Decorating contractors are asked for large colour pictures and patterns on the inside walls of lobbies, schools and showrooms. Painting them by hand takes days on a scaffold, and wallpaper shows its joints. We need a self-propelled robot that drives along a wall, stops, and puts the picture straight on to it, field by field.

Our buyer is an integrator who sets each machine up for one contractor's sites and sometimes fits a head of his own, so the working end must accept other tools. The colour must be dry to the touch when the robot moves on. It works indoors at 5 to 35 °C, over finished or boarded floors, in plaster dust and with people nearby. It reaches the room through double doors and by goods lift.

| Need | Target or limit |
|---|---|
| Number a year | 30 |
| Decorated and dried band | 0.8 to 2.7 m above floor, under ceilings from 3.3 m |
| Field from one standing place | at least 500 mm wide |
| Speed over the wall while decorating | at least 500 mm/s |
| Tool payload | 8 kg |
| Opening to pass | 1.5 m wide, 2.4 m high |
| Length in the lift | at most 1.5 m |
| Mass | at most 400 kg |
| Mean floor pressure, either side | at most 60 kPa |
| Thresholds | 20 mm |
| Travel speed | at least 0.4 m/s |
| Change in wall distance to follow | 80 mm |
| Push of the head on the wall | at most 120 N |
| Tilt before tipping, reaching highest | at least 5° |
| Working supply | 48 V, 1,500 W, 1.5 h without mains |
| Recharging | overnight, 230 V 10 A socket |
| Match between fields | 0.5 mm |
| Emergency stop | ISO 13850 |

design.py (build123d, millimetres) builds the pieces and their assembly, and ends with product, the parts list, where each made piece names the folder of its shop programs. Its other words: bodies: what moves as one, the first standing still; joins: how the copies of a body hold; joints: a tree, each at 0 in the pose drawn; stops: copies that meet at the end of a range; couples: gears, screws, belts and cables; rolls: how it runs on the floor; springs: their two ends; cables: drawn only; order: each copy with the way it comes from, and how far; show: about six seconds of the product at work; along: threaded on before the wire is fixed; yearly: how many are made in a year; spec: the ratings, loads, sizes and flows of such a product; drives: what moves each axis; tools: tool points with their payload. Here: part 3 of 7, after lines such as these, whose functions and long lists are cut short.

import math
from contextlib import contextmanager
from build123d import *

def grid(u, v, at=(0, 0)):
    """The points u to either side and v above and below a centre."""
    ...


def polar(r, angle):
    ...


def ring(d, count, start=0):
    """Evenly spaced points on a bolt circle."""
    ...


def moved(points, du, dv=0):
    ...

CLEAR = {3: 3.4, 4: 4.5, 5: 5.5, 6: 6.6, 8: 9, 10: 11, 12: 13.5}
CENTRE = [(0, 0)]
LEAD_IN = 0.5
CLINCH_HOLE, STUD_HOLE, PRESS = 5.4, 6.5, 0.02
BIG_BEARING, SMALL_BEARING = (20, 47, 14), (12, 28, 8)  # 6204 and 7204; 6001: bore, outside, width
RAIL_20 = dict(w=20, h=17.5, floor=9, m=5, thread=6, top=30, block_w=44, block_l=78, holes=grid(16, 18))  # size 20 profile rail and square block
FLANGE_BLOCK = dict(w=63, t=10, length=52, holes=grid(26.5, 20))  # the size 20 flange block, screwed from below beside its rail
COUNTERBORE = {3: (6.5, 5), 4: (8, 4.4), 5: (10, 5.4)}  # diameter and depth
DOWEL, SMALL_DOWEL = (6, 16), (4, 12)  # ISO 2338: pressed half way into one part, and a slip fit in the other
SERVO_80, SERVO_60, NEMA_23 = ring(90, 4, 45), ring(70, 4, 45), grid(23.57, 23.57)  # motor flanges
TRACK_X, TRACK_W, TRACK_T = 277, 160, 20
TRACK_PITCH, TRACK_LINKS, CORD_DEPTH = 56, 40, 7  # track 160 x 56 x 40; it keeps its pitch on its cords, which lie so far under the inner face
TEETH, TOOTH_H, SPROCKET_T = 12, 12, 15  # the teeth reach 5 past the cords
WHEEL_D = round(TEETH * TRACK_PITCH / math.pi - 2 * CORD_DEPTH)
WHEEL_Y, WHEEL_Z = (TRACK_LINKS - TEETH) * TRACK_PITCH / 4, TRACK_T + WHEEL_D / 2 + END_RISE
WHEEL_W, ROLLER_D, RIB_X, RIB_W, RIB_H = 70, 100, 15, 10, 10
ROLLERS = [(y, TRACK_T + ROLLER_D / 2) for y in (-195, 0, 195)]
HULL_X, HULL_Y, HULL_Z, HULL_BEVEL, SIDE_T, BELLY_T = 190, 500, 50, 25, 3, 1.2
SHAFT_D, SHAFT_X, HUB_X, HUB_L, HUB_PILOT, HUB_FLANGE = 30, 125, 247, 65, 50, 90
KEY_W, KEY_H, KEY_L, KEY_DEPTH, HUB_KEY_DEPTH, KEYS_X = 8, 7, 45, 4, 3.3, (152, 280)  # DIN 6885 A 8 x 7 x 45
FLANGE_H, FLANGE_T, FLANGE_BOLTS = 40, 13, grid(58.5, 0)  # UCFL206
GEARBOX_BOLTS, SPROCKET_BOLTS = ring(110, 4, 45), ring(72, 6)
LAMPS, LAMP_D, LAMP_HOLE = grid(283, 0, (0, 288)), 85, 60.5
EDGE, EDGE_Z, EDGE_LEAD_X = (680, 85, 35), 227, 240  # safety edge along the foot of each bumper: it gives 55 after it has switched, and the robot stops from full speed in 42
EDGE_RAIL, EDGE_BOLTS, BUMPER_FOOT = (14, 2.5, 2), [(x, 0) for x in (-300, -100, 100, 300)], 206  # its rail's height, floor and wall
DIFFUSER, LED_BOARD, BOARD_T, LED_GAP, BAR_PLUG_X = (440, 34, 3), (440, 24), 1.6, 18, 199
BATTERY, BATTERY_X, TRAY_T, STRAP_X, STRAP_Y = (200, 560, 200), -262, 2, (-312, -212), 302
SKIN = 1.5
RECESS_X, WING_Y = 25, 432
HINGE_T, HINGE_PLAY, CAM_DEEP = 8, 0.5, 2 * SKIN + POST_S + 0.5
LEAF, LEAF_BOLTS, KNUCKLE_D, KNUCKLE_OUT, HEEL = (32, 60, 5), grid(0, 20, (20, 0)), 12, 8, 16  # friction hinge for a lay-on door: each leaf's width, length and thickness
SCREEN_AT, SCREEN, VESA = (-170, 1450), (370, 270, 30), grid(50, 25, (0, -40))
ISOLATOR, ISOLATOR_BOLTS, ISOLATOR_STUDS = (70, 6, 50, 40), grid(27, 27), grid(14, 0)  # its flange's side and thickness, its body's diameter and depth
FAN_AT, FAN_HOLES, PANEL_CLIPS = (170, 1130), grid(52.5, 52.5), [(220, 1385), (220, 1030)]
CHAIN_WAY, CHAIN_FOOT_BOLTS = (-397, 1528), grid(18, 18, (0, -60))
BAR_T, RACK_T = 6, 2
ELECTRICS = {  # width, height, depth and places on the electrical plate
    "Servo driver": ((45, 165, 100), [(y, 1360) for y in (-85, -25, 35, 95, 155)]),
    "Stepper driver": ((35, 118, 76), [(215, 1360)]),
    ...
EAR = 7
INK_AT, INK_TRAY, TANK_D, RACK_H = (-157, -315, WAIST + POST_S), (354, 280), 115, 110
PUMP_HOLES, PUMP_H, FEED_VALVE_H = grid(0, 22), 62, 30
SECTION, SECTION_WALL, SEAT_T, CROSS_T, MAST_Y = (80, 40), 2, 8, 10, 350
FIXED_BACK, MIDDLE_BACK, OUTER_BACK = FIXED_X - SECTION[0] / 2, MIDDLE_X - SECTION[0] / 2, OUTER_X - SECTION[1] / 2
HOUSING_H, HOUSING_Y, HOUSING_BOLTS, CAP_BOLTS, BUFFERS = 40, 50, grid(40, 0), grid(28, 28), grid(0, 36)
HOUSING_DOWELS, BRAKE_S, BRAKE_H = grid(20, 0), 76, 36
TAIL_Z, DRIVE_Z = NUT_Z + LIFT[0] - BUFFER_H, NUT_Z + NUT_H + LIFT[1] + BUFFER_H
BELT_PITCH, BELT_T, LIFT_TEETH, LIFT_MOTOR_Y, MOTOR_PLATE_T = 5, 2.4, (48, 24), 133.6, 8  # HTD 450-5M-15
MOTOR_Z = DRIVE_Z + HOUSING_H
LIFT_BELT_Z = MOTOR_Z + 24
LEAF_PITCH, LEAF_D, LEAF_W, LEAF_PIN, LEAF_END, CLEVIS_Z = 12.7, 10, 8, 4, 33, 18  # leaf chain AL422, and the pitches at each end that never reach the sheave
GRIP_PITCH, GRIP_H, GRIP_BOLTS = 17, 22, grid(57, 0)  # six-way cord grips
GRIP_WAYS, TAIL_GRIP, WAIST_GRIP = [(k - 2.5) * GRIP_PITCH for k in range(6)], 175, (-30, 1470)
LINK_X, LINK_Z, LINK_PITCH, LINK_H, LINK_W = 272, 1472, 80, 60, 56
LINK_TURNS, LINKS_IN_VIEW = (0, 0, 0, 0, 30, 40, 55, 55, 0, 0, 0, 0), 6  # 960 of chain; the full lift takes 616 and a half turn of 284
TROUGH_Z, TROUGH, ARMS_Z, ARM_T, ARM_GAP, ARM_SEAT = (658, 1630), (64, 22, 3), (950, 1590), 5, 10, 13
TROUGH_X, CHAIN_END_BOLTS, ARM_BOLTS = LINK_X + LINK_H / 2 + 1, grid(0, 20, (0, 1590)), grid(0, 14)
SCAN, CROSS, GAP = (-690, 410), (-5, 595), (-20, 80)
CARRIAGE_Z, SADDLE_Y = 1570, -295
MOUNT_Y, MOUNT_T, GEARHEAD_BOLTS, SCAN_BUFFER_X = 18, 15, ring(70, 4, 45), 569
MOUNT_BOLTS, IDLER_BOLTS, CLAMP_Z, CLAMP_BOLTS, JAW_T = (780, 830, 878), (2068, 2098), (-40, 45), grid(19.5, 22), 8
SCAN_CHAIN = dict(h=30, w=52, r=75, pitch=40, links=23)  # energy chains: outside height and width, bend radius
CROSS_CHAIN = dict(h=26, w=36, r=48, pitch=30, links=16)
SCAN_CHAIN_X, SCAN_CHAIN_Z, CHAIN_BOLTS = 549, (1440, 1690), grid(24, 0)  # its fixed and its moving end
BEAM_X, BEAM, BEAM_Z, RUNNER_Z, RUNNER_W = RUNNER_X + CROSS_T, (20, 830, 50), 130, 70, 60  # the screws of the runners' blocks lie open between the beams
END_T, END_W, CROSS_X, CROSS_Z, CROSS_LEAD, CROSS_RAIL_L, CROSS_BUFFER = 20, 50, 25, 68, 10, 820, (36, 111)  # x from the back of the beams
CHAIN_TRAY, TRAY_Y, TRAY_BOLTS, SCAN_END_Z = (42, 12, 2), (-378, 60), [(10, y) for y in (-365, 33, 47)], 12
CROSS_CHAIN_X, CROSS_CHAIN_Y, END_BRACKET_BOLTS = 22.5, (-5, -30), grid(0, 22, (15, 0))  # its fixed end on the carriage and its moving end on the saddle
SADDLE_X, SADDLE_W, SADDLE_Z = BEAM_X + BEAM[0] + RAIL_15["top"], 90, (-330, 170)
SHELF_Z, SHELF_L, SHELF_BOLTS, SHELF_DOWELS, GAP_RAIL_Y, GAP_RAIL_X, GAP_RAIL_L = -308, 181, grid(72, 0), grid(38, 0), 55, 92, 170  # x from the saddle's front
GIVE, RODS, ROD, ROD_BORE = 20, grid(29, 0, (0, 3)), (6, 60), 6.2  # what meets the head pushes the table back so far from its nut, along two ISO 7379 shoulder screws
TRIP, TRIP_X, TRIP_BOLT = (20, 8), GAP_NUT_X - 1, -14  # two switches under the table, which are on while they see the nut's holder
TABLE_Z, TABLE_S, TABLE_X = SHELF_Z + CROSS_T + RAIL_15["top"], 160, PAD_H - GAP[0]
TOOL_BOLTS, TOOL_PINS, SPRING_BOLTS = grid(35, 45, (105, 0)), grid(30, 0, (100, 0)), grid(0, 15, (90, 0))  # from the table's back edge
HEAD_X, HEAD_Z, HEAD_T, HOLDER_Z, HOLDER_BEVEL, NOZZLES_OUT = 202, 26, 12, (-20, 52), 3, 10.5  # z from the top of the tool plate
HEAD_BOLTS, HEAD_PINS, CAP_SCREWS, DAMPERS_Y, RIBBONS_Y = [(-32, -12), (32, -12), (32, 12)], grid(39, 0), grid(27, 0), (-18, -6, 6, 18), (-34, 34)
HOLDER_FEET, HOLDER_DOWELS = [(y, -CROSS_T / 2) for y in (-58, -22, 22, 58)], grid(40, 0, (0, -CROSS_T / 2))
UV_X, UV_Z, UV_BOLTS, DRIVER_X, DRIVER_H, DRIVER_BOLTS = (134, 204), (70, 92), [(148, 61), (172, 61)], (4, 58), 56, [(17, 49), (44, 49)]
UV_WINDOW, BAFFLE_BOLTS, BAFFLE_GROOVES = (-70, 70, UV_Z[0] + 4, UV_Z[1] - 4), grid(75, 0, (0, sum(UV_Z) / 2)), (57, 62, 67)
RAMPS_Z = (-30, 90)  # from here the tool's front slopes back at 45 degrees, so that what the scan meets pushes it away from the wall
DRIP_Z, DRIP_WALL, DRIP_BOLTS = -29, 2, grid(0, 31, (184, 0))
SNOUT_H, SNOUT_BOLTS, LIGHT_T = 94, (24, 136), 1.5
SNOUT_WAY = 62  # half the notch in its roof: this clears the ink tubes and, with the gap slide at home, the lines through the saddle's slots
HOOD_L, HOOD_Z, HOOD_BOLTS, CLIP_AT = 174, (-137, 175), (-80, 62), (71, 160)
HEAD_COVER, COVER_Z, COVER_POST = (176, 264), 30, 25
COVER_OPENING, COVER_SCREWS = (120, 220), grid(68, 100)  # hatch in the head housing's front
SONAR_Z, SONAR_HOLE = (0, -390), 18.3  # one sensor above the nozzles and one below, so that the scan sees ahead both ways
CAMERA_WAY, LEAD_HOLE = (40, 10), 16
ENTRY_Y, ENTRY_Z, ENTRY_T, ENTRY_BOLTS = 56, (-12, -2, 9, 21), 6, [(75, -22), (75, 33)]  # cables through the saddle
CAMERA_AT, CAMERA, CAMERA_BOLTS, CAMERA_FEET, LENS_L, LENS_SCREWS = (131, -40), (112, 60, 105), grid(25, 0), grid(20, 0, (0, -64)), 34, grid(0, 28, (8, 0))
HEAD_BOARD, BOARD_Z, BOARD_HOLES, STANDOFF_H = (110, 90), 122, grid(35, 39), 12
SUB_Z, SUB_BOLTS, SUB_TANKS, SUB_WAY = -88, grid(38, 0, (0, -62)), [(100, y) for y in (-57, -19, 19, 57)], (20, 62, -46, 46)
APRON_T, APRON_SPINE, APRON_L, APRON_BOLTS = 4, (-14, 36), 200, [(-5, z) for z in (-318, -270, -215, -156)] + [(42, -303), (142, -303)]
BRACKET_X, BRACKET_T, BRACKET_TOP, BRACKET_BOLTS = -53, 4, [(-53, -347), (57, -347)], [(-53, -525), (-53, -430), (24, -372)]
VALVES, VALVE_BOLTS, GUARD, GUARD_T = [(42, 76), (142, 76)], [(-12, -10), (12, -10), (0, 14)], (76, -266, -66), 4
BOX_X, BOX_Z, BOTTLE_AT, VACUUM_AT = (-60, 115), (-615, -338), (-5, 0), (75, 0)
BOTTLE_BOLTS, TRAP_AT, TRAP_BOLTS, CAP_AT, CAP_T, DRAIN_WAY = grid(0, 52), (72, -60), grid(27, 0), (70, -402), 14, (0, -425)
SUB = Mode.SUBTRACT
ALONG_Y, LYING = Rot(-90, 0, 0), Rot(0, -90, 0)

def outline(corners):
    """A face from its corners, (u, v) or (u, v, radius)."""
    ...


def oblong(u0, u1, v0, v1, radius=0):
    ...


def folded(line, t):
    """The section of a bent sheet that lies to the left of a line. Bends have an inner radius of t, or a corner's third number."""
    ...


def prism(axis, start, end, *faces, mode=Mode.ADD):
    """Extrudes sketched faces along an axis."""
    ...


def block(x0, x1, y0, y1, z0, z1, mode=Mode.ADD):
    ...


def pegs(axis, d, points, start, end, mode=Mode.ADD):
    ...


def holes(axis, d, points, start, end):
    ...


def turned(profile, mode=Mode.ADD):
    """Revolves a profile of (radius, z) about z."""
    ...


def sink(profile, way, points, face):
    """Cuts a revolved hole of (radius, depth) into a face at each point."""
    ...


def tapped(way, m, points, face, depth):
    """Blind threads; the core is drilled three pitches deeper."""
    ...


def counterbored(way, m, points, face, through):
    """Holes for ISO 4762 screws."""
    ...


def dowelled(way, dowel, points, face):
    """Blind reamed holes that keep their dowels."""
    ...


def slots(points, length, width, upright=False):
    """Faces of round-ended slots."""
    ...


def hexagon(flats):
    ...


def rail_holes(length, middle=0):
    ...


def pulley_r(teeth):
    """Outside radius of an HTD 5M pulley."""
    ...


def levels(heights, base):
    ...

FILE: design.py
def make_tool_plate():
    """The plate that tools are exchanged on: four M6 and two 6 H7. Its front edge is milled square to these."""
    with BuildPart() as part:
        with BuildSketch():
            add(outline([(0, -TABLE_S / 2, 3), (HEAD_X, -TABLE_S / 2), (HEAD_X, TABLE_S / 2), (0, TABLE_S / 2, 3)]))
        extrude(amount=CROSS_T)
        holes("z", CLEAR[6], TOOL_BOLTS, 0, CROSS_T)
        holes("z", DOWEL[0] + PRESS, TOOL_PINS, 0, CROSS_T)
        holes("z", 4, DRIP_BOLTS, 0, CROSS_T)
        tapped("+x", 5, moved(HOLDER_FEET, 0, CROSS_T), HEAD_X, 12)
        dowelled("+x", SMALL_DOWEL, moved(HOLDER_DOWELS, 0, CROSS_T), HEAD_X)
        for way, face in (("+y", TABLE_S / 2), ("-y", -TABLE_S / 2)):
            tapped(way, 4, [(x, CROSS_T / 2) for x in SNOUT_BOLTS], face, 9)
    return part.part


def make_head_holder():
    """Locates the head by its datum pins, and stands ahead of its nozzles, as a guard and to shade them from the lamp; the bevel rides over a ridge, and leads drips into the tray."""
    with BuildPart() as part:
        with BuildSketch(Plane.YZ):
            add(oblong(-TABLE_S / 2, TABLE_S / 2, *HOLDER_Z, 4))
        extrude(amount=HEAD_T)
        chamfer(part.faces().sort_by(Axis.X)[-1].edges(), HOLDER_BEVEL)
        prism("x", 0, HEAD_T, oblong(-19.5, 19.5, HEAD_Z - 17.5, HEAD_Z + 17.5, 3.5), mode=SUB)
        counterbored("+x", 3, moved(HEAD_BOLTS, 0, HEAD_Z), HEAD_T, HEAD_T)
        counterbored("+x", 5, HOLDER_FEET, HEAD_T, HEAD_T)
        holes("x", SMALL_DOWEL[0] + PRESS, moved(HEAD_PINS, 0, HEAD_Z) + HOLDER_DOWELS, 0, HEAD_T)
        holes("x", 4, moved(CAP_SCREWS, 0, HEAD_Z), 0, HEAD_T)
    return part.part


def drip_room():
    """The inside of the drip tray, along x."""
    front = HEAD_X + HEAD_T - 0.5
    return front - GIVE, front - DRIP_WALL


def make_drip_tray():
    """Hangs under the head holder, with a felt pad for what the nozzles weep; its underside is the lower ramp."""
    (inner, outer), half, rim, foot, tab = drip_room(), TABLE_S / 2, HOLDER_Z[0] - 1, RAMPS_Z[0] - GIVE, DRIP_BOLTS[0][0] - 7
    back, front = inner - DRIP_WALL, outer + DRIP_WALL
    with BuildPart() as part:
        with BuildSketch(Plane.XZ):
            add(outline([(back, foot), (inner, foot), (front, RAMPS_Z[0]), (front, rim), (inner, rim), (inner, -CROSS_T), (tab, -CROSS_T), (tab, -CROSS_T - 3), (back, -CROSS_T - 3, 2)]))
        extrude(amount=half, both=True)
        block(inner, outer, DRIP_WALL - half, half - DRIP_WALL, DRIP_Z, rim, SUB)
        holes("z", CLEAR[4], DRIP_BOLTS, -CROSS_T - 3, -CROSS_T)
    return part.part


def make_light_trap():
    """The lamp shines from the bottom of its slot; the grooves below swallow what the wall throws back toward the nozzles, and its top is the upper ramp."""
    back, front, low, roof, top = UV_X[1], HEAD_X + HEAD_T, HOLDER_Z[1] + 0.5, SNOUT_H + 0.5, RAMPS_Z[1] + GIVE
    with BuildPart() as part:
        with BuildSketch(Plane.XZ):
            add(outline([(back, low), (front - 2, low), (front, low + 2), (front, RAMPS_Z[1]), (front - GIVE, top), (front - GIVE - 2, top), (front - GIVE - 2, roof), (back, roof)]))
            add([oblong(back + 3, front, z, z + 3) for z in BAFFLE_GROOVES], mode=SUB)
        extrude(amount=TABLE_S / 2, both=True)
        prism("x", back, front, oblong(*UV_WINDOW, 2), mode=SUB)
        counterbored("+x", 3, BAFFLE_BOLTS, front, front - back)
    return part.part


def make_snout():
    half = TABLE_S / 2 + LIGHT_T
    with BuildPart() as part:
        with BuildSketch(Plane.YZ):
            add(folded([(half, -CROSS_T), (half, SNOUT_H), (-half, SNOUT_H), (-half, -CROSS_T)], LIGHT_T))
        extrude(amount=UV_X[1])
        prism("z", SNOUT_H - LIGHT_T, SNOUT_H, oblong(-10, UV_X[0] - 4, -SNOUT_WAY, SNOUT_WAY, 6), mode=SUB)  # ink tubes and leads
        prism("z", SNOUT_H - LIGHT_T, SNOUT_H, *slots([(UV_X[0] + 35, 12 * k) for k in range(-5, 6)], 44, 5), mode=SUB)  # the lamp's air
        holes("y", CLEAR[4], [(x, -CROSS_T / 2) for x in SNOUT_BOLTS] + UV_BOLTS + DRIVER_BOLTS, -half, half)
    return part.part


def open_box(back, front, half, low, high, lid):
    """A front wall with two sides and one lid, folded from one blank; lid is +1 on top, -1 below."""
    corner = 2 * LIGHT_T + 0.5
    with BuildPart() as part:
        prism("z", low + corner * (lid < 0), high - corner * (lid > 0), folded([(back, -half), (front, -half), (front, half), (back, half)], LIGHT_T))
        line = [(front, low), (front, high), (back, high)] if lid > 0 else [(back, low), (front, low), (front, high)]
        prism("y", corner - half, half - corner, folded(line, LIGHT_T))
    return part.part


def make_head_housing():
    half, (w, h) = SADDLE_W + LIGHT_T, COVER_OPENING
    with BuildPart() as part:
        add(open_box(0, HOOD_L, half, *HOOD_Z, 1))
        prism("x", HOOD_L - LIGHT_T, HOOD_L, oblong(-w / 2, w / 2, COVER_Z - h / 2, COVER_Z + h / 2, 8), mode=SUB)
        holes("x", CLINCH_HOLE, moved(COVER_SCREWS, 0, COVER_Z), HOOD_L - LIGHT_T, HOOD_L)
        holes("y", CLEAR[4], [(CROSS_T / 2, z) for z in HOOD_BOLTS], -half, half)
        holes("y", CLEAR[4], moved(CAMERA_BOLTS + CAMERA_FEET, *CAMERA_AT) + [CLIP_AT] + [p for at in VALVES for p in moved(VALVE_BOLTS, *at)], -half, 0)
        holes("y", LEAD_HOLE, [CAMERA_WAY], -half, 0)
    return part.part


def make_head_cover():
    """Stands on four posts before the hatch through which the plugs, tubes and tanks are reached with the housing in place."""
    w, h, rim, front, corner = HEAD_COVER[0] / 2, HEAD_COVER[1] / 2, 0.5, COVER_POST + LIGHT_T, 2 * LIGHT_T + 0.5
    with BuildPart() as part:
        prism("z", corner - h, h - corner, folded([(rim, -w), (front, -w), (front, w), (rim, w)], LIGHT_T))
        prism("y", corner - w, w - corner, folded([(rim, -h), (front, -h), (front, h), (rim, h)], LIGHT_T))
        holes("x", CLEAR[4], COVER_SCREWS, COVER_POST, front)
        holes("x", SONAR_HOLE, [(0, SONAR_Z[0] - COVER_Z)], COVER_POST, front)
    return part.part


def make_tank_shelf():
    t = RACK_T
    with BuildPart() as part:
        with BuildSketch(Plane.XZ):
            add(folded([(0, 38), (0, 0), (135, 0)], t))
        extrude(amount=78, both=True)
        holes("x", CLEAR[4], moved(SUB_BOLTS, 0, -SUB_Z), 0, t)
        holes("z", CLEAR[4], moved(SUB_TANKS, -12), 0, t)
        holes("z", 8, moved(SUB_TANKS, 12), 0, t)
        prism("z", 0, t, oblong(*SUB_WAY, 8), mode=SUB)  # leads and air tubes
    return part.part


def make_head_board():
    with BuildPart() as part:
        with BuildSketch():
            Rectangle(*HEAD_BOARD)
        extrude(amount=BOARD_T)
        holes("z", 3.2, BOARD_HOLES, 0, BOARD_T)
    return part.part


def make_apron():
    """A gusset on each edge of the saddle: its spine carries the tool's moment from the shelf up to the guide blocks."""
    (back, front), low, top, arm = APRON_SPINE, -358, SHELF_Z + CROSS_T + 2, (HOOD_Z[0] - 32, HOOD_Z[0] - 2)
    with BuildPart() as part:
        with BuildSketch(Plane.XZ):
            add(outline([(-62, low, 3), (115, low, 3), (165, top - 22, 3), (165, top, 3), (front, top, 12), (front, arm[0], 12), (APRON_L, arm[0], 3), (APRON_L, arm[1], 20),
                         (back, arm[1], 3), (back, top, 4), (-62, top, 3)]))
        extrude(amount=APRON_T / 2, both=True)
        holes("y", CLEAR[4], APRON_BOLTS + BRACKET_TOP, -APRON_T, APRON_T)
    return part.part


def make_box_bracket():
    half, (_, foot), (_, knee), (x, top) = 7, *BRACKET_BOLTS[:2], BRACKET_TOP[1]
    with BuildPart() as part:
        with BuildSketch(Plane.XZ):
            add(oblong(BRACKET_X - half, BRACKET_X + half, foot - 10, top + 8, 3))
            with Locations(((BRACKET_X + x) / 2, (knee + top) / 2)):
                SlotCenterToCenter(math.hypot(x - BRACKET_X, top - knee), 2 * half - 1, rotation=math.degrees(math.atan2(top - knee, x - BRACKET_X)))
        extrude(amount=BRACKET_T / 2, both=True)
        holes("y", 4, BRACKET_TOP + BRACKET_BOLTS, -BRACKET_T, BRACKET_T)
    return part.part


def make_waste_box():
    half = SADDLE_W - BRACKET_T
    with BuildPart() as part:
        add(open_box(*BOX_X, half, *BOX_Z, -1))
        holes("y", CLEAR[4], BRACKET_BOLTS + BRACKET_TOP, -half, half)  # the upper two clear the tips of the aprons' screws
        holes("z", CLEAR[4], moved(PUMP_HOLES, *VACUUM_AT) + moved(BOTTLE_BOLTS, *BOTTLE_AT) + moved(TRAP_BOLTS, *TRAP_AT), BOX_Z[0], BOX_Z[0] + LIGHT_T)
        holes("x", SONAR_HOLE, [(0, SONAR_Z[1])], BOX_X[1] - LIGHT_T, BOX_X[1])
        holes("y", CLINCH_HOLE, moved(CAP_SCREWS, *CAP_AT), 0, half)  # the head's cap is kept here while it prints
        holes("y", LEAD_HOLE, [DRAIN_WAY], 0, half)
    return part.part


# ================================================================ bought parts, to their catalogue sizes
HEADS = {"Cap screw": {3: 5.5, 4: 7, 5: 8.5, 6: 10, 8: 13, 10: 16, 12: 18}, "Button screw": {3: 5.7, 4: 7.6, 5: 9.5, 6: 10.5}}
KEYS = {3: 2.5, 4: 3, 5: 4, 6: 5, 8: 6, 10: 8, 12: 10}
FLATS, NUT_HEIGHT, BOLT_HEAD = {4: 7, 6: 10, 8: 13, 10: 16, 12: 18}, {4: 3.2, 6: 5.2, 8: 6.8, 10: 8.4, 12: 10.8}, {8: 5.3, 10: 6.4, 12: 7.5}


def shank(m, length):
    return [(0, -length), (m / 2 - 0.4, -length), (m / 2, 0.4 - length)]


def make_cap_screw(m, length):
    r = HEADS["Cap screw"][m] / 2
    with BuildPart() as part:
        turned(shank(m, length) + [(m / 2, 0), (r, 0), (r, 0.9 * m), (0.9 * r, m), (0, m)])
        prism("z", 0.45 * m, m, hexagon(KEYS[m]), mode=SUB)
    return part.part


def make_button_screw(m, length):
    r, h = HEADS["Button screw"][m] / 2, 0.55 * m
    with BuildPart() as part:
        turned(shank(m, length) + [(m / 2, 0), (r, 0), (r, 0.15 * h), (0.9 * r, 0.4 * h), (0.45 * r, h), (0, h)])
        prism("z", 0.35 * h, h, hexagon(0.6 * m), mode=SUB)
    return part.part


def make_sunk_screw(m, length):
    with BuildPart() as part:
        turned(shank(m, length) + [(m / 2, -0.62 * m), (1.12 * m, 0), (0, 0)])
        prism("z", -0.44 * m, 0, hexagon(0.6 * m), mode=SUB)
    return part.part


def make_hex_bolt(m, length):
    with BuildPart() as part:
        turned(shank(m, length) + [(m / 2, 0), (0, 0)])
        prism("z", 0, BOLT_HEAD[m], hexagon(FLATS[m]))
    return part.part


def make_set_screw(m, length):
    with BuildPart() as part:
        turned(shank(m, length) + [(m / 2, 0), (0, 0)])
        prism("z", -0.6 * m, 0, hexagon(m / 2), mode=SUB)
    return part.part


def make_tapping_screw():
    with BuildPart() as part:
        turned(shank(4.2, 13) + [(2.1, 0), (4, 0), (4, 2), (3, 3.1), (0, 3.1)])
        block(-2, 2, -0.5, 0.5, 1.2, 3.1, SUB)
    return part.part


def make_nut(m):
    with BuildPart() as part:
        prism("z", 0, NUT_HEIGHT[m], hexagon(FLATS[m]))
        holes("z", m, CENTRE, 0, NUT_HEIGHT[m])
    return part.part

def stack(*steps, bore=0):
    """A round part from steps of (diameter, from, to)."""
    with BuildPart() as part:
        turned([(bore / 2, steps[0][1]), *(p for d, a, b in steps for p in ((d / 2, a), (d / 2, b))), (bore / 2, steps[-1][2])])
    return part.part


def make_grommet(hole, t, lip=2):
    """Its upper lip lies on z = 0."""
    return stack((hole + 2 * lip, -t - 1.5, -t), (hole, -t, 0), (hole + 4, 0, 2), bore=hole - 7)


def hex_ring(flats, bore, height):
    with BuildPart() as part:
        prism("z", 0, height, hexagon(flats))
        holes("z", bore, CENTRE, 0, height)
    return part.part


def race(sizes, play):
    bore, outside, width = sizes
    r, half, rib = round(bore + 0.32 * (outside - bore), 1) / 2 + play, width / 5 + play, width / 16
    return [(r, 0), (r, width / 2 - half), (r + rib, width / 2 - half), (r + rib, width / 2 + half), (r, width / 2 + half), (r, width)]


def make_inner_ring(sizes):
    bore, _, width = sizes
    with BuildPart() as part:
        turned([(bore / 2, 0), *race(sizes, 0), (bore / 2, width)])
    return part.part


def make_outer_ring(sizes):
    _, outside, width = sizes
    with BuildPart() as part:
        turned([(outside / 2, 0), *race(sizes, 0.05), (outside / 2, width)])
    return part.part


def make_rail(size, length):
    """Along z, its seat on x = 0."""
    w, h, m = size["w"] / 2, size["h"], size["m"]
    side = [(0, w), (0.35 * h, w), (0.45 * h, w - 2.5), (0.6 * h, w - 2.5), (0.7 * h, w), (h - 1, w), (h, w - 1)]
    with BuildPart() as part:
        prism("z", -length / 2, length / 2, outline(side + [(x, -y) for x, y in side[::-1]]))
        sink([(m - 0.25, 0), (m - 0.25, h - size["floor"]), (CLEAR[m] / 2, h - size["floor"]), (CLEAR[m] / 2, h)], "+x", levels(rail_holes(length), 0), h)
    return part.part


def guide_body(size):
    w, h, half = size["w"] / 2 + 0.05, size["h"], size["block_l"] / 2
    side = [(0, w), (0.35 * h + 0.1, w), (0.45 * h + 0.1, w - 2.5), (0.6 * h - 0.1, w - 2.5), (0.7 * h - 0.1, w), (h + 0.1, w)]
    with BuildPart() as part:
        block(4.5, size["top"], -size["block_w"] / 2, size["block_w"] / 2, -half, half)
        prism("z", -half, half, outline(side + [(x, -y) for x, y in side[::-1]]), mode=SUB)
    return part.part


def make_guide_block(size):
    with BuildPart() as part:
        add(guide_body(size))
        holes("x", size["m"], size["holes"], size["top"] - size["thread"], size["top"])
    return part.part


def make_flange_block():
    top, w, half = RAIL_20["top"], FLANGE_BLOCK["w"] / 2, FLANGE_BLOCK["length"] / 2
    with BuildPart() as part:
        add(guide_body(RAIL_20))
        block(top - FLANGE_BLOCK["t"], top, -w, w, -half, half)
        holes("x", 6, FLANGE_BLOCK["holes"], top - FLANGE_BLOCK["t"], top)
    return part.part


def track_line(out):
    """The line so far outside the track's inner face, in y and z from the height of the sprocket: from its top, down round it, and under the rollers to the idler."""
    big, small, (y, z) = WHEEL_D / 2 + out, ROLLER_D / 2 + out, moved(ROLLERS, 0, -WHEEL_Z)[-1]
    slope = math.degrees(math.atan2(-z, WHEEL_Y - y) - math.asin((big - small) / math.hypot(WHEEL_Y - y, z)))
    arcs = [moved([polar(r, a) for a in (start, (start + end) / 2, end)], *at) for r, at, start, end in ((big, (WHEEL_Y, 0), 90, slope - 90), (small, (y, z), slope - 90, -90))]
    arcs += [[(-u, v) for u, v in arc[::-1]] for arc in arcs[::-1]]
    return [edge for arc, following in zip(arcs, arcs[1:] + arcs[:1]) for edge in (Edge.make_three_point_arc(*arc), Edge.make_line(arc[-1], following[0]))]


def make_track():
    """Its cords run to either side of the pockets, which lie one pitch apart along them, each under a lug."""
    pocket, tread, cords = TOOTH_H + 2, 6, track_line(CORD_DEPTH)
    pitch, pitches, run = sum(edge.length for edge in cords) / TRACK_LINKS, [], 0
    for edge in cords:
        while (share := (len(pitches) * pitch - run) / edge.length) < 1 and len(pitches) < TRACK_LINKS:
            at, way = edge @ share, edge % share
            pitches.append(Pos(0, at.X, at.Y) * Rot(math.degrees(math.atan2(way.Y, way.X)), 0, 0) * Pos(0, 0, -CORD_DEPTH))
        run += edge.length
    chevron = Solid.extrude(Plane.XY.offset(TRACK_T - tread) * outline([(-81, -9), (0, -33), (81, -9), (81, 9), (0, -15), (-81, 9)]), (0, 0, 12))
    tooth = Solid.make_box(SPROCKET_T + 3, 22, pocket + 2, Plane((-SPROCKET_T / 2 - 1.5, -11, -2)))

    def band(inner, outer):
        return Face(Wire(track_line(outer)), [Wire(track_line(inner))])

    with BuildPart() as part:
        prism("x", -TRACK_W / 2, TRACK_W / 2, band(0, TRACK_T))
        for x in (-RIB_X, RIB_X):
            prism("x", x - RIB_W / 2, x + RIB_W / 2, band(-RIB_H, 1))
        add([place * cut for place in pitches for cut in (chevron, tooth)], mode=SUB)
    return part.part


def make_flange_housing():
    with BuildPart() as part:
        prism("z", 0, FLANGE_T, outline([(-95.5, 0, 15.5), (0, -44, 40), (95.5, 0, 15.5), (0, 44, 40)]))
        pegs("z", 70, CENTRE, 0, 31)
        holes("z", 42.2, CENTRE, 0, 31)
        holes("z", 16, FLANGE_BOLTS, 0, FLANGE_T)
    return part.part


def servo_body(axis, side, start, end, at=(0, 0)):
    """A square motor housing with its corners drawn in for the flange screws."""
    h, c = side / 2, 0.26 * side
    corner = [(h, h - c), (h - c, h - c), (h - c, h)]
    half = corner + [(-u, v) for u, v in corner[::-1]]
    prism(axis, start, end, outline(moved(half + [(-u, -v) for u, v in half], *at)))


def make_track_motor():
    """Its output faces +z; gearbox and servo run along -x."""
    axis = (0, -75)
    with BuildPart() as part:
        prism("z", -14, 0, oblong(-47, 47, -47, 47, 4))
        pegs("z", 88, CENTRE, -30, -14)
        prism("z", -120, -30, oblong(-45, 45, -45, 45, 8))
        pegs("x", 86, [axis], -120, -45)
        prism("x", -135, -120, oblong(-40, 40, axis[1] - 40, axis[1] + 40, 4))
        servo_body("x", 80, -290, -135, axis)
        pegs("x", 20, grid(0, 18, axis), -305, -290)
        holes("z", 44.2, CENTRE, SHAFT_X - HULL_X + SIDE_T - 6.2, 0)
        holes("z", 8, GEARBOX_BOLTS, -14, 0)
    return part.part


def make_track_motor_output():
    end = SHAFT_X - HULL_X + SIDE_T
    with BuildPart() as part:
        add(stack((44, end - 6, -1)))
        holes("z", SHAFT_D, CENTRE, end, 0)
        block(0, SHAFT_D / 2 + HUB_KEY_DEPTH, -KEY_W / 2, KEY_W / 2, end, 0, SUB)
    return part.part


def make_key():
    with BuildPart() as part:
        prism("x", 0, KEY_H, *slots(CENTRE, KEY_L, KEY_W, True))
    return part.part


def keyed_shaft(d, start, end, key, key_from):
    with BuildPart() as part:
        pegs("z", d, CENTRE, start, end)
        block(0, d / 2 + 0.4 * key, -key / 2, key / 2, key_from, end - 2)
    return part.part


def servo(side, length, pilot, bolts, hole, shaft):
    """A servo whose flange is z = 0, with its power and encoder sockets toward +y."""
    with BuildPart() as part:
        prism("z", -10, 0, oblong(-side / 2, side / 2, -side / 2, side / 2, 4))
        servo_body("z", side, -length, -10)
        pegs("z", pilot, CENTRE, 0, 3)
        pegs("y", 18, [(0, 20 - length), (0, 55 - length)], 0, side / 2 + 14)
        holes("z", hole, bolts, -10, 0)
        holes("z", shaft + 0.2, CENTRE, -60, 3)
    return part.part


def make_lift_servo():
    return servo(80, 165, 70, SERVO_80, CLEAR[6], 19)


def make_cross_servo():
    return servo(60, 95, 49.95, SERVO_60, CLEAR[5], 14)


def make_scan_motor():
    with BuildPart() as part:
        pegs("z", 80, CENTRE, -75, 0)
        pegs("z", 59.95, CENTRE, 0, 3)
        prism("z", -100, -75, oblong(-40, 40, -40, 40, 4))
        servo_body("z", 80, -255, -100)
        pegs("z", 18, grid(18, 0), -268, -255)
        holes("z", 6, GEARHEAD_BOLTS, -12, 0)
        holes("z", 20.2, CENTRE, -60, 3)
    return part.part


def make_gap_motor():
    with BuildPart() as part:
        prism("z", -54, 0, oblong(-28.5, 28.5, -28.5, 28.5, 4))
        pegs("z", 38.1, CENTRE, 0, 1.6)
        pegs("y", 14, [(0, -42)], 0, 38)
        holes("z", 4, NEMA_23, -8, 0)
        holes("z", 12.2, CENTRE, -40, 2)
    return part.part


def make_pulley(teeth, width, bore, key=0):
    """HTD 5M, centred on z = 0, with a keyway and the thread of a set screw."""
    r, half = pulley_r(teeth), width / 2 + 1
    with BuildPart() as part:
        add(stack((2 * r + 5, -half - 1, -half), (2 * r, -half, half), (2 * r + 5, half, half + 1), bore=bore))
        holes("z", 3, ring(2 * r - 1.2, teeth), -half, half)
        if key:
            block(0, bore / 2 + 0.45 * key, -key / 2, key / 2, -half - 1, half + 1, SUB)
            holes("x", 4, CENTRE, -r, 0)
    return part.part


def make_belt(teeth, centres, width):
    """Round one pulley at the origin and one along +y."""
    def loop(grow):
        a, b = (pulley_r(n) + grow for n in teeth)
        sine = (a - b) / centres
        cosine = math.sqrt(1 - sine**2)
        p, q = ((a * cosine, a * sine), (-a * cosine, a * sine)), ((b * cosine, centres + b * sine), (-b * cosine, centres + b * sine))
        return Face(Wire([Edge.make_line(p[0], q[0]), Edge.make_three_point_arc(q[0], (0, centres + b), q[1]), Edge.make_line(q[1], p[1]), Edge.make_three_point_arc(p[1], (0, -a), p[0])]))

    with BuildPart() as part:
        prism("z", -width / 2, width / 2, loop(BELT_T))
        prism("z", -width / 2, width / 2, loop(0), mode=SUB)
    return part.part


def make_belt_jaw():
    """Its grooves take twelve of the belt's teeth."""
    with BuildPart() as part:
        prism("x", -JAW_T, 0, oblong(-27, 27, -31, 31, 3))
        holes("y", 3.2, [(-0.5, (k - 5.5) * BELT_PITCH) for k in range(12)], -14, 14)
        holes("x", 5, CLAMP_BOLTS, -JAW_T, 0)
    return part.part


def make_lift_screw():
    """From the face of its upper bearings' shoulder."""
    low, seat = TAIL_Z - HOUSING_H + 2 * BIG_BEARING[2] - MOTOR_Z + 2 * BIG_BEARING[2], LIFT_BELT_Z - 9.5 - MOTOR_Z + 2 * BIG_BEARING[2]
    with BuildPart() as part:
        add(stack((20, low - 16, low), (25, low, 0), (20, 0, seat)))
        add(keyed_shaft(15, seat, seat + 21, 5, seat + 1))
        add(keyed_shaft(15, low - 58, low - 16, 5, low - 57))  # for the brake
    return part.part


def make_lift_brake():
    """It hangs under z = 0."""
    with BuildPart() as part:
        prism("z", -BRAKE_H, 0, oblong(-BRAKE_S / 2, BRAKE_S / 2, -BRAKE_S / 2, BRAKE_S / 2, 8))
        pegs("y", 12, [(0, -BRAKE_H / 2)], 0, BRAKE_S / 2 + 10)  # socket
        holes("z", CLEAR[5], CAP_BOLTS, -BRAKE_H, 0)
        holes("z", 22, CENTRE, -BRAKE_H, 0)
        holes("z", 30.2, CENTRE, -28.2, -5.8)  # it keeps the hub, which slides on the screw's key
    return part.part


def make_lift_brake_hub():
    with BuildPart() as part:
        add(stack((30, -28, -6), bore=15))
        block(0, 9.75, -2.5, 2.5, -28, -6, SUB)
    return part.part


def make_ball_nut(d, body, length, flange, flats, t, bolts, m):
    """Its flange below z = 0, with flats across y."""
    with BuildPart() as part:
        add(stack((flange, -t, 0), (body, 0, length - t), bore=d + 0.1))
        for side in (-1, 1):
            prism("z", -t, 0, oblong(-flange, flange, *sorted((side * flats / 2, side * flange))), mode=SUB)
        holes("z", CLEAR[m], bolts, -t, 0)
    return part.part


def make_cross_screw():
    seat = BEAM[1] / 2 + END_T - 2 * SMALL_BEARING[2]
    return stack((12, -seat - 10, -seat), (16, -seat, seat), (12, seat, seat + 26), (10, seat + 26, seat + 43))


def make_coupling():
    with BuildPart() as part:
        add(stack((30, -16, -4), (27, -4, 4), (30, 4, 16), bore=10))
        holes("z", 14, CENTRE, 0, 16)
        holes("y", 4, grid(0, 9), 0, 15)
    return part.part


def make_anchor_bolt():
    with BuildPart() as part:
        pegs("z", 8, CENTRE, -50, 0)
        prism("y", -6, 6, outline([(-6, 0), (6, 0), (6, CLEVIS_Z + 6, 5), (-6, CLEVIS_Z + 6, 5)]))
        block(-6, 6, -LEAF_W / 4 - 0.1, LEAF_W / 4 + 0.1, CLEVIS_Z - 7, CLEVIS_Z + 6, SUB)
        holes("y", LEAF_PIN, [(0, CLEVIS_Z)], -6, 6)
    return part.part


def make_leaf_chain():
    plates = [slots([(0, (k + 0.5) * LEAF_PITCH) for k in range(first, LEAF_END, 2)], LEAF_PITCH + LEAF_D, LEAF_D, True) for first in (0, 1)]
    with BuildPart() as part:
        prism("y", -LEAF_W / 4, LEAF_W / 4, *plates[0])
        for side in (-1, 1):
            prism("y", *sorted((side * LEAF_W / 4, side * LEAF_W / 2)), *plates[1])
        pegs("y", LEAF_PIN, CENTRE, -6, 6)
    return part.part


def make_slot_nut():
    with BuildPart() as part:
        block(-7.5, 7.5, -10, 10, -5, 0)
        holes("z", 5, CENTRE, -5, 0)
    return part.part


def link_cheeks(z0, z1, near, far):
    """Two side plates of the cable chain, round where they end on a pivot."""
    r = LINK_H / 2
    ends = [r if abs(z + LINK_PITCH + r) < 1 or abs(z - r) < 1 else 0 for z in (z0, z1)]
    for side in (-1, 1):
        prism("y", *sorted((side * near, side * far)), outline([(-r, z0, ends[0]), (r, z0, ends[0]), (r, z1, ends[1]), (-r, z1, ends[1])]))


def chain_link():
    r, w = LINK_H / 2, LINK_W / 2
    with BuildPart() as part:
        link_cheeks(-48, r, w - 3, w)
        link_cheeks(-LINK_PITCH - r, -32, w - 6, w - 3)
        for side in (-1, 1):
            block(*sorted((side * (r - 5), side * r)), 4 - w, w - 4, -48, -32)
        holes("y", 20, [(0, 0), (0, -LINK_PITCH)], -w, w)
    return part.part


def chain_links():
    """Where the twelve links lie, from the end bracket."""
    places, place = [], Pos(0, 0, -LINK_PITCH)
    for turn in LINK_TURNS:
        places.append(place := place * Rot(0, turn, 0))
        place = place * Pos(0, 0, -LINK_PITCH)
    return places


def make_cable_chain():
    r, w, top, link = LINK_H / 2, LINK_W / 2, TROUGH_Z[1] - LINK_Z - LINK_PITCH, chain_link()
    with BuildPart() as part:
        link_cheeks(-48, top, w - 3, w)
        link_cheeks(-LINK_PITCH - r, top, w - 6, w - 3)
        block(r - 7, r + 1, -w, w, -10, top)
        holes("y", 20, [(0, -LINK_PITCH)], -w, w)
        holes("x", 5, moved(CHAIN_END_BOLTS, 0, -LINK_Z - LINK_PITCH), r - 7, r + 1)
        holes("y", 5, grid(17, 0, (0, 8)), -w, 6 - w)
        add([place * link for place in chain_links()[:LINKS_IN_VIEW]])
    return part.part


def chain_end():
    """The last pivot of the chain, on its foot: x and z."""
    end = (Pos(LINK_X, 0, LINK_Z + LINK_PITCH) * chain_links()[-1] * Pos(0, 0, -LINK_PITCH)).position
    return end.X, end.Z


def make_chain_foot():
    """The chain's fixed end, from the middle of the cables' way through the wall panel. They come in between its cheeks and turn down into the last link."""
    (x, z), r, w, low = moved([chain_end()], -RECESS_X, -CHAIN_WAY[1])[0], LINK_H / 2, LINK_W / 2, CHAIN_FOOT_BOLTS[0][1] - 10
    with BuildPart() as part:
        block(0, 12, -w, w, low, -32)
        for side in (-1, 1):
            cheek = outline([(0, low), (12, low), (x + r, z - r, 20), (x + r, z + r, 20), (4, z + r), (4, -32), (0, -32)])
            prism("y", *sorted((side * (w - 6), side * (w - 3))), cheek)
        holes("y", 20, [(x, z)], -w, w)
        holes("x", 5, CHAIN_FOOT_BOLTS, 0, 12)
    return part.part


def chain_legs(size, lead):
    """The lengths of the fixed and the moving leg of an energy chain whose moving end is so far ahead of its fixed one."""
    straight = size["links"] * size["pitch"] - math.pi * size["r"]
    return (straight - lead) / 2, (straight + lead) / 2


def energy_chain(size, lead):
    """Cheeks and cross bars. Its fixed end is the origin; it runs from there toward -x, turns, and comes back 2 r further along y."""
    (fixed, moving), r, h, w = chain_legs(size, lead), size["r"], size["h"] / 2, size["w"] / 2
    ends = [(0, 0), (-fixed, 0)], [(-fixed, 2 * r), (moving - fixed, 2 * r)]
    path = Wire([Edge.make_line(*ends[0]), Edge.make_three_point_arc(ends[0][1], (-fixed - r, r), ends[1][0]), Edge.make_line(*ends[1])])
    pivots = [(path @ (k / size["links"]), path % (k / size["links"])) for k in range(1, size["links"])]
    places = [Pos(at) * Rot(0, 0, math.degrees(math.atan2(way.Y, way.X))) for at, way in pivots]
    band = [(0, -h), (-fixed - r - h, -h, r + h), (-fixed - r - h, 2 * r + h, r + h), (lead, 2 * r + h), (lead, 2 * r - h), (-fixed - r + h, 2 * r - h, r - h), (-fixed - r + h, h, r - h), (0, h)]
    with BuildPart() as part:
        for side in (-1, 1):
            prism("z", *sorted((side * (w - 3), side * w)), outline(band))
        with Locations(*places), Locations((0, 2 - h), (0, h - 2)):
            Box(10, 3, 2 * w - 2)
        with Locations(*places):
            Cylinder(4, 2 * w, mode=SUB)
    return part.part


def make_scan_chain():
    """With its fixed end bracket, whose foot lies on the outer waist plate."""
    foot, h, w, level = OUTER_BACK - SCAN_CHAIN_X, SCAN_CHAIN["h"] / 2, SCAN_CHAIN["w"] / 2, WAIST_GRIP[1] - SCAN_CHAIN_Z[0]
    with BuildPart() as part:
        add(LYING * energy_chain(SCAN_CHAIN, SCAN_CHAIN_Z[1] - SCAN_CHAIN_Z[0]))
        block(foot, w, -h, h, 0, level + 8)
        block(3 - w, w - 3, 3 - h, h - 3, 0, level + 8, SUB)
        prism("x", foot, foot + 7, oblong(-32, 32, level - 10, level + 8, 3))
        holes("x", CLEAR[5], moved(CHAIN_BOLTS, 0, level), foot, foot + 7)
    return part.part


def make_scan_chain_end():
    """The plate on the upper beam that the chain's last link is pinned to."""
    t = BEAM_X - SCAN_CHAIN_X - SCAN_CHAIN["w"] / 2 - 1
    with BuildPart() as part:
        prism("x", -t, 0, oblong(-SCAN_CHAIN["h"] / 2, SCAN_CHAIN["h"] / 2, -45, 10, 4))
        prism("x", -7, 0, oblong(-32, 32, -10, 10, 3))
        holes("x", CLEAR[5], CHAIN_BOLTS, -7, 0)
    return part.part


def make_cross_chain():
    """With its fixed end bracket, whose tail lies in the tray."""
    h, w = CROSS_CHAIN["h"] / 2, CROSS_CHAIN["w"] / 2
    with BuildPart() as part:
        add(Plane.YZ.location * energy_chain(CROSS_CHAIN, SADDLE_Y + CROSS[0] + CROSS_CHAIN_Y[1] - CROSS_CHAIN_Y[0]))
        block(-w, w, 0, 24, -h, h)
        block(3 - w, w - 3, 0, 24, 3 - h, h - 3, SUB)
        block(-w, w, 0, 58, -h, 3 - h)
        holes("z", CLEAR[4], moved(TRAY_BOLTS[1:], -CROSS_CHAIN_X, -CROSS_CHAIN_Y[0]), -h, 3 - h)
    return part.part


def make_cross_chain_end():
    """The chain's moving end bracket, from the back of the saddle."""
    x, h, w = BEAM_X + CROSS_CHAIN_X - SADDLE_X, CROSS_CHAIN["h"] / 2, CROSS_CHAIN["w"] / 2
    with BuildPart() as part:
        block(x - w, 0, -20, 30, -h - 4, h + 4)
        block(x - w, 0, -20, 1, -h - 4, h + 1, SUB)
        block(x - w + 3, x + w - 3, 0, 30, 3 - h, h - 3, SUB)
        prism("x", -8, 0, oblong(5, 25, -h - 14, h + 14, 3))
        holes("x", 4, END_BRACKET_BOLTS, -8, 0)
    return part.part


def make_cord_grip():
    """Its foot lies on z = 0 and its ways run along y; the rubber inserts that fit them to each cable are left out"""
    with BuildPart() as part:
        prism("y", -10, 10, oblong(-63, 63, 0, GRIP_H, 2))
        holes("y", 12.5, [(x, GRIP_H / 2) for x in GRIP_WAYS], -10, 10)
        holes("z", CLEAR[5], GRIP_BOLTS, 0, GRIP_H)
    return part.part


def make_entry_grip():
    with BuildPart() as part:
        prism("x", 0, ENTRY_T, oblong(ENTRY_Y - 16, ENTRY_Y + 26, ENTRY_BOLTS[0][1] - 7, ENTRY_BOLTS[1][1] + 7, 3))
        for d, z in zip((7, 7, 9, 12), ENTRY_Z):
            holes("x", d, [(ENTRY_Y, z)], 0, ENTRY_T)
        holes("x", CLEAR[4], ENTRY_BOLTS, 0, ENTRY_T)
    return part.part


def make_earth_lug():
    with BuildPart() as part:
        prism("z", 0, 0.8, oblong(-4.5, 18, -4.5, 4.5, 4))
        block(8, 17, -2.5, 2.5, 0, 5)
        holes("z", 4.3, CENTRE, 0, 0.8)
    return part.part


def make_lamp():
    with BuildPart() as part:
        turned([(0, -28), (30, -28), (30, 0), (LAMP_D / 2, 0), (LAMP_D / 2, 3), (LAMP_D / 2 - 4, 6), (LAMP_D / 2 - 7, 5, 1), (20, 8, 40), (0, 8)])
    return part.part


def make_edge_rail():
    """Its back lies on y = 0; rivet nuts stand in its floor."""
    (length, _, h), (high, floor, wall) = EDGE, EDGE_RAIL
    with BuildPart() as part:
        block(-length / 2, length / 2, -high, 0, -h / 2, h / 2)
        block(-length / 2, length / 2, -high, -floor, wall - h / 2, h / 2 - wall, SUB)
        pegs("y", 9, EDGE_BOLTS, -11, 0)
        holes("y", 5, EDGE_BOLTS, -11, 0)
        holes("y", 6, [(EDGE_LEAD_X, 0)], -floor, 0)
    return part.part


def make_safety_edge():
    """A hollow rubber profile with end caps, its foot in the rail; its contact chamber is left out"""
    (length, proud, h), (high, floor, wall), skin = EDGE, EDGE_RAIL, 3
    tip, r, foot = -high - proud, h / 2, h / 2 - wall
    outside = [(-floor, foot), (-high, foot), (-high, r), (tip, r, r - 1)]
    inside = [(0, foot - skin), (-high - skin, foot - skin), (-high - skin, r - skin), (tip + skin, r - skin, r - 1 - skin)]
    with BuildPart() as part:
        for half, end, mode in ((outside, length / 2, Mode.ADD), (inside, length / 2 - skin, SUB)):
            prism("x", -end, end, outline(half + [(p[0], -p[1], *p[2:]) for p in half[::-1]]), mode=mode)
    return part.part


def make_battery():
    w, length, h = BATTERY
    with BuildPart() as part:
        prism("x", -w / 2, w / 2, oblong(-length / 2, length / 2, 0, h, 6))
        pegs("z", 18, grid(0, 25, (0, 220)), h, h + 14)  # terminals
        prism("z", 90, 110, outline([(-w / 2, -70), (-w / 2, 70), (-w / 2 - 36, 70, 14), (-w / 2 - 36, -70, 14)]))  # handle
        prism("z", 90, 110, oblong(-w / 2 - 28, -w / 2, -60, 60, 6), mode=SUB)
    return part.part


def electrical_unit(w, h, depth, ear=EAR):
    """A housing that stands on z = 0, with two fixing ears and a row of sockets."""
    with BuildPart() as part:
        block(-w / 2, w / 2, -h / 2, h / 2, 0, depth - 6)
        prism("z", 0, 2, oblong(-min(w / 2, 15), min(w / 2, 15), -h / 2 - 2 * ear, h / 2 + 2 * ear, 3))
        with Locations((0, 0, depth - 3)), GridLocations(0, h / 3.5, 1, 3):
            Box(w * 0.6, h / 5, 6)
        holes("z", CLEAR[4], grid(0, h / 2 + ear), 0, 2)
    return part.part


def make_electric(name):
    return electrical_unit(*ELECTRICS[name][0])


def make_touch_panel():
    w, h, t = SCREEN
    with BuildPart() as part:
        prism("z", 0, t, oblong(-w / 2, w / 2, -h / 2, h / 2, 12))
        block(20 - w / 2, w / 2 - 20, 20 - h / 2, h / 2 - 20, t - 1, t, SUB)
        holes("z", 4, [(u, -v) for u, v in VESA], 0, 9)  # VESA 100 x 50
    return part.part


def make_fan():
    with BuildPart() as part:
        prism("z", 0, 25, oblong(-60, 60, -60, 60, 6))
        holes("z", 112, CENTRE, 0, 25)
        pegs("z", 42, CENTRE, 0, 22)
        with Locations((0, 0, 10)), PolarLocations(38, 7), Locations(Rot(35, 0, 0)):
            Box(40, 26, 1.5)
        holes("z", 4, FAN_HOLES, 0, 25)
    return part.part


def make_lock_barrel():
    with BuildPart() as part:
        add(stack((13, -CAM_DEEP, 4)))
        block(-4, 4, -4, 4, -CAM_DEEP - 4, -CAM_DEEP)
        block(-0.8, 0.8, -4, 4, -2, 4, SUB)
    return part.part


def make_lock_cam():
    with BuildPart() as part:
        prism("z", -CAM_DEEP - 4, -CAM_DEEP, oblong(-50, 10, -9, 9, 5))
        block(-4, 4, -4, 4, -CAM_DEEP - 4, -CAM_DEEP, SUB)
    return part.part


def make_hinge_leaf():
    """Its pin stands on z; the side frame's face is x = KNUCKLE_OUT."""
    (w, length, t), r = LEAF, KNUCKLE_D / 2
    with BuildPart() as part:
        block(KNUCKLE_OUT - t, KNUCKLE_OUT, 0, w, -length / 2, length / 2)
        pegs("z", KNUCKLE_D, CENTRE, -length / 2, length / 2)
        block(-r - 1, KNUCKLE_OUT, -r - 1, HEEL + 3, -length / 6 - 0.2, length / 6 + 0.2, SUB)
        pegs("z", 5, CENTRE, -length / 2, length / 2)
        holes("x", CLEAR[4], LEAF_BOLTS, 0, KNUCKLE_OUT)
    return part.part


def make_hinge_wing():
    """The leaf on the panel. Its heel comes down over the hinge post when the panel stands square."""
    (w, length, t), r, seat = LEAF, KNUCKLE_D / 2, KNUCKLE_OUT - SKIN
    with BuildPart() as part:
        block(seat - t, seat, -w, -r - 0.5, -length / 2, length / 2)
        block(seat - t, seat, -w, -2, -length / 6, length / 6)
        pegs("z", KNUCKLE_D, CENTRE, -length / 6, length / 6)
        prism("z", -length / 6, length / 6, outline([(0, -r), (0, KNUCKLE_OUT), (-HEEL, KNUCKLE_OUT), (-HEEL, 2, 2)]))
        holes("z", 5.05, CENTRE, -length / 2, length / 2)
        holes("x", CLEAR[4], [(-u, v) for u, v in LEAF_BOLTS], 0, seat)
    return part.part


def make_isolator():
    """Its flange lies on z = 0."""
    side, t, d, deep = ISOLATOR
    with BuildPart() as part:
        prism("z", 0, t, oblong(-side / 2, side / 2, -side / 2, side / 2, 6))
        pegs("z", d, CENTRE, -deep, t + 8)
        prism("z", t + 8, t + 26, oblong(-7, 7, -d / 2, d / 2, 5))  # handle
        pegs("z", 8, ISOLATOR_STUDS, -deep - 18, -deep)
        holes("z", CLEAR[4], ISOLATOR_BOLTS, 0, t)
    return part.part


def make_back_off_key():
    with BuildPart() as part:
        add(stack((22, -45, 0), (30, 0, 8), (18, 8, 12)))
        prism("x", -1, 1, oblong(-10, 10, 10, 34, 6))
    return part.part


def make_washer_nut():
    with BuildPart() as part:
        add(stack((12, 0, 1), bore=4))
        with Locations((0, 0, 1)):
            add(make_nut(4))
    return part.part


def make_shoulder_screw(m, d, shoulder, threaded=6, head=3):
    with BuildPart() as part:
        add(stack((m, -shoulder - threaded, -shoulder), (d, -shoulder, 0), (2 * m, 0, head)))
        prism("z", head - 2, head, hexagon(3), mode=SUB)
    return part.part


def make_ink_tank():
    r = TANK_D / 2
    with BuildPart() as part:
        turned([(0, 0), (r, 0, 6), (r, 205, 20), (22, 228), (22, 250, 2), (4, 250), (4, 262), (0, 262)])
    return part.part


def make_pump():
    with BuildPart() as part:
        add(electrical_unit(30, 30, 56))
        pegs("z", 14, CENTRE, 50, PUMP_H)
        holes("z", 8, CENTRE, PUMP_H - 10, PUMP_H)
    return part.part


def make_feed_valve():
    """Screws into a pump's outlet, and takes the filter."""
    with BuildPart() as part:
        add(stack((8, -8, 0), (14, 0, FEED_VALVE_H)))
        holes("z", 8, CENTRE, FEED_VALVE_H - 10, FEED_VALVE_H)
    return part.part


def make_vacuum_pump():
    with BuildPart() as part:
        add(electrical_unit(30, 30, 56))
        pegs("z", 5, grid(12, 0), 50, 62)  # suction and pressure
    return part.part


def make_waste_bottle():
    with BuildPart() as part:
        turned([(0, 0), (42, 0, 5), (42, 170, 15), (18, 190), (18, 210, 2), (0, 210)])
        pegs("z", 5, grid(9, 0), 210, 220)  # drain and vent
        prism("z", 0, 10, oblong(-12, 12, -60, 60, 3))
        holes("z", 4, BOTTLE_BOLTS, 0, 10)
    return part.part


def make_trap_bottle():
    with BuildPart() as part:
        turned([(0, 0), (20, 0, 3), (20, 90, 4), (0, 90)])
        pegs("z", 5, grid(9, 0), 90, 100)
        prism("z", 0, 10, oblong(-33, 33, -8, 8, 3))
        holes("z", 4, TRAP_BOLTS, 0, 10)
    return part.part


def make_head_cap():
    """Its lip lies on y = 0. Screwed to the head holder, it seals the parked nozzles and takes the purged ink."""
    with BuildPart() as part:
        prism("y", 0, CAP_T, oblong(-34, 34, -23, 23, 6))
        prism("y", 0, 8, oblong(-21, 21, -19, 19, 4), mode=SUB)
        pegs("z", 5, [(0, CAP_T / 2)], -33, -23)  # drain
        holes("y", CLEAR[4], CAP_SCREWS, 0, CAP_T)
    return part.part


def diamond_flats(start, end):
    """Leaves two narrow lands of a 6 mm pin: it locates along y, and gives room along x."""
    for side in (-1, 1):
        prism("z", start, end, outline([(side * x, y) for x, y in ((0.8, -3.1), (2.2, 0), (0.8, 3.1), (4, 3.1), (4, -3.1))]), mode=SUB)


def make_locating_pin(diamond=False):
    """Pressed into the table, whose face is z = 0, down to its collar; 3 mm bear in the tool plate, and a taper leads that on."""
    r, seat = DOWEL[0] / 2, -COUNTERBORE[4][1]
    with BuildPart() as part:
        turned([(0, -9.5), (r - LEAD_IN, -9.5), (r, -9), (r, seat), (3.75, seat), (3.75, -0.1), (r, -0.1), (r, 3), (2, 7), (0, 7)])
        if diamond:
            diamond_flats(0, 7)
    return part.part


def make_dowel(size):
    d, length = size
    return stack((d - 1, 0, 0.5), (d, 0.5, length - 0.5), (d - 1, length - 0.5, length))


def make_diamond_dowel():
    """Its round half is pressed in with the lands square to the line of the two pins, so that their distance may scatter."""
    (d, length), neck = DOWEL, 1
    with BuildPart() as part:
        add(stack((d - 1, 0, 0.5), (d, 0.5, length / 2), (d - 2, length / 2, length / 2 + neck), (d, length / 2 + neck, length - 0.5), (d - 1, length - 0.5, length)))
        diamond_flats(length / 2 + neck, length)
    return part.part


def make_print_head():
    """Its nozzles face +x from the face that bears on the holder."""
    with BuildPart() as part:
        prism("x", -30, 0, oblong(-45, 45, -24, 24, 4))
        prism("x", 0, NOZZLES_OUT, oblong(-18, 18, -16, 16, 2))
        pegs("x", SMALL_DOWEL[0], HEAD_PINS, 0, 4)  # datum pins
        pegs("x", 4, [(y, -12) for y in DAMPERS_Y], -38, -30)
        prism("x", -34, -30, *(oblong(y - 9, y + 9, 7, 13) for y in RIBBONS_Y))  # sockets of the ribbons
        holes("x", 3, HEAD_BOLTS, -7, 0)
    return part.part


def make_head_driver():
    half = TABLE_S / 2
    with BuildPart() as part:
        prism("x", *DRIVER_X, oblong(-half, half, 0, DRIVER_H, 2))
        prism("z", DRIVER_H - 4, DRIVER_H, *(oblong(DRIVER_X[0] + 6, DRIVER_X[1] - 6, y - 2, y + 2) for side in (-1, 1) for y in range(40 * side, 72 * side, 8 * side)), mode=SUB)  # cooling ribs
        prism("x", DRIVER_X[1], DRIVER_X[1] + 4, *(oblong(y - 9, y + 9, HEAD_Z + 7, HEAD_Z + 13) for y in RIBBONS_Y))  # sockets of the ribbons
        for side in (-1, 1):
            holes("y", 4, DRIVER_BOLTS, side * (half - 8), side * half)
    return part.part


def make_trip_switch():
    """It hangs under z = 0, and looks along +x from x = 0."""
    length, side = TRIP
    with BuildPart() as part:
        block(-length, 0, -side / 2, side / 2, -side, 0)
        holes("z", 3, [(TRIP_BOLT, 0)], -side, 0)
    return part.part


def make_felt_pad():
    with BuildPart() as part:
        block(drip_room()[0] + 0.5, drip_room()[1] - 0.5, 3 - TABLE_S / 2, TABLE_S / 2 - 3, DRIP_Z, DRIP_Z + 6)
    return part.part


def make_cable_clip():
    """Its foot lies on y = 0, and its eye runs along x."""
    with BuildPart() as part:
        prism("y", 0, 2, oblong(-5, 5, -12, 5, 2))
        pegs("x", 10, [(5, -13)], -5, 5)
        holes("x", 8, [(5, -13)], -5, 5)
        holes("y", CLEAR[4], CENTRE, 0, 2)
    return part.part


def make_valve():
    """Its foot lies on y = 0."""
    with BuildPart() as part:
        prism("y", 0, 12, oblong(-18, 18, -16, 20, 3))
        pegs("y", 24, [(0, 2)], 12, 34)
        holes("y", 4, VALVE_BOLTS, 0, 8)
    return part.part


def make_damper():
    with BuildPart() as part:
        prism("y", -5, 5, outline([(-70, -12, 14), (0, -12, 2), (0, 24, 2), (-70, 24, 6)]))
        pegs("z", 5, [(-58, 0)], 24, 36)
        holes("y", 24, [(-40, 6)], -5, -4)  # membrane
        holes("x", 3.96, CENTRE, -9, 0)
    return part.part
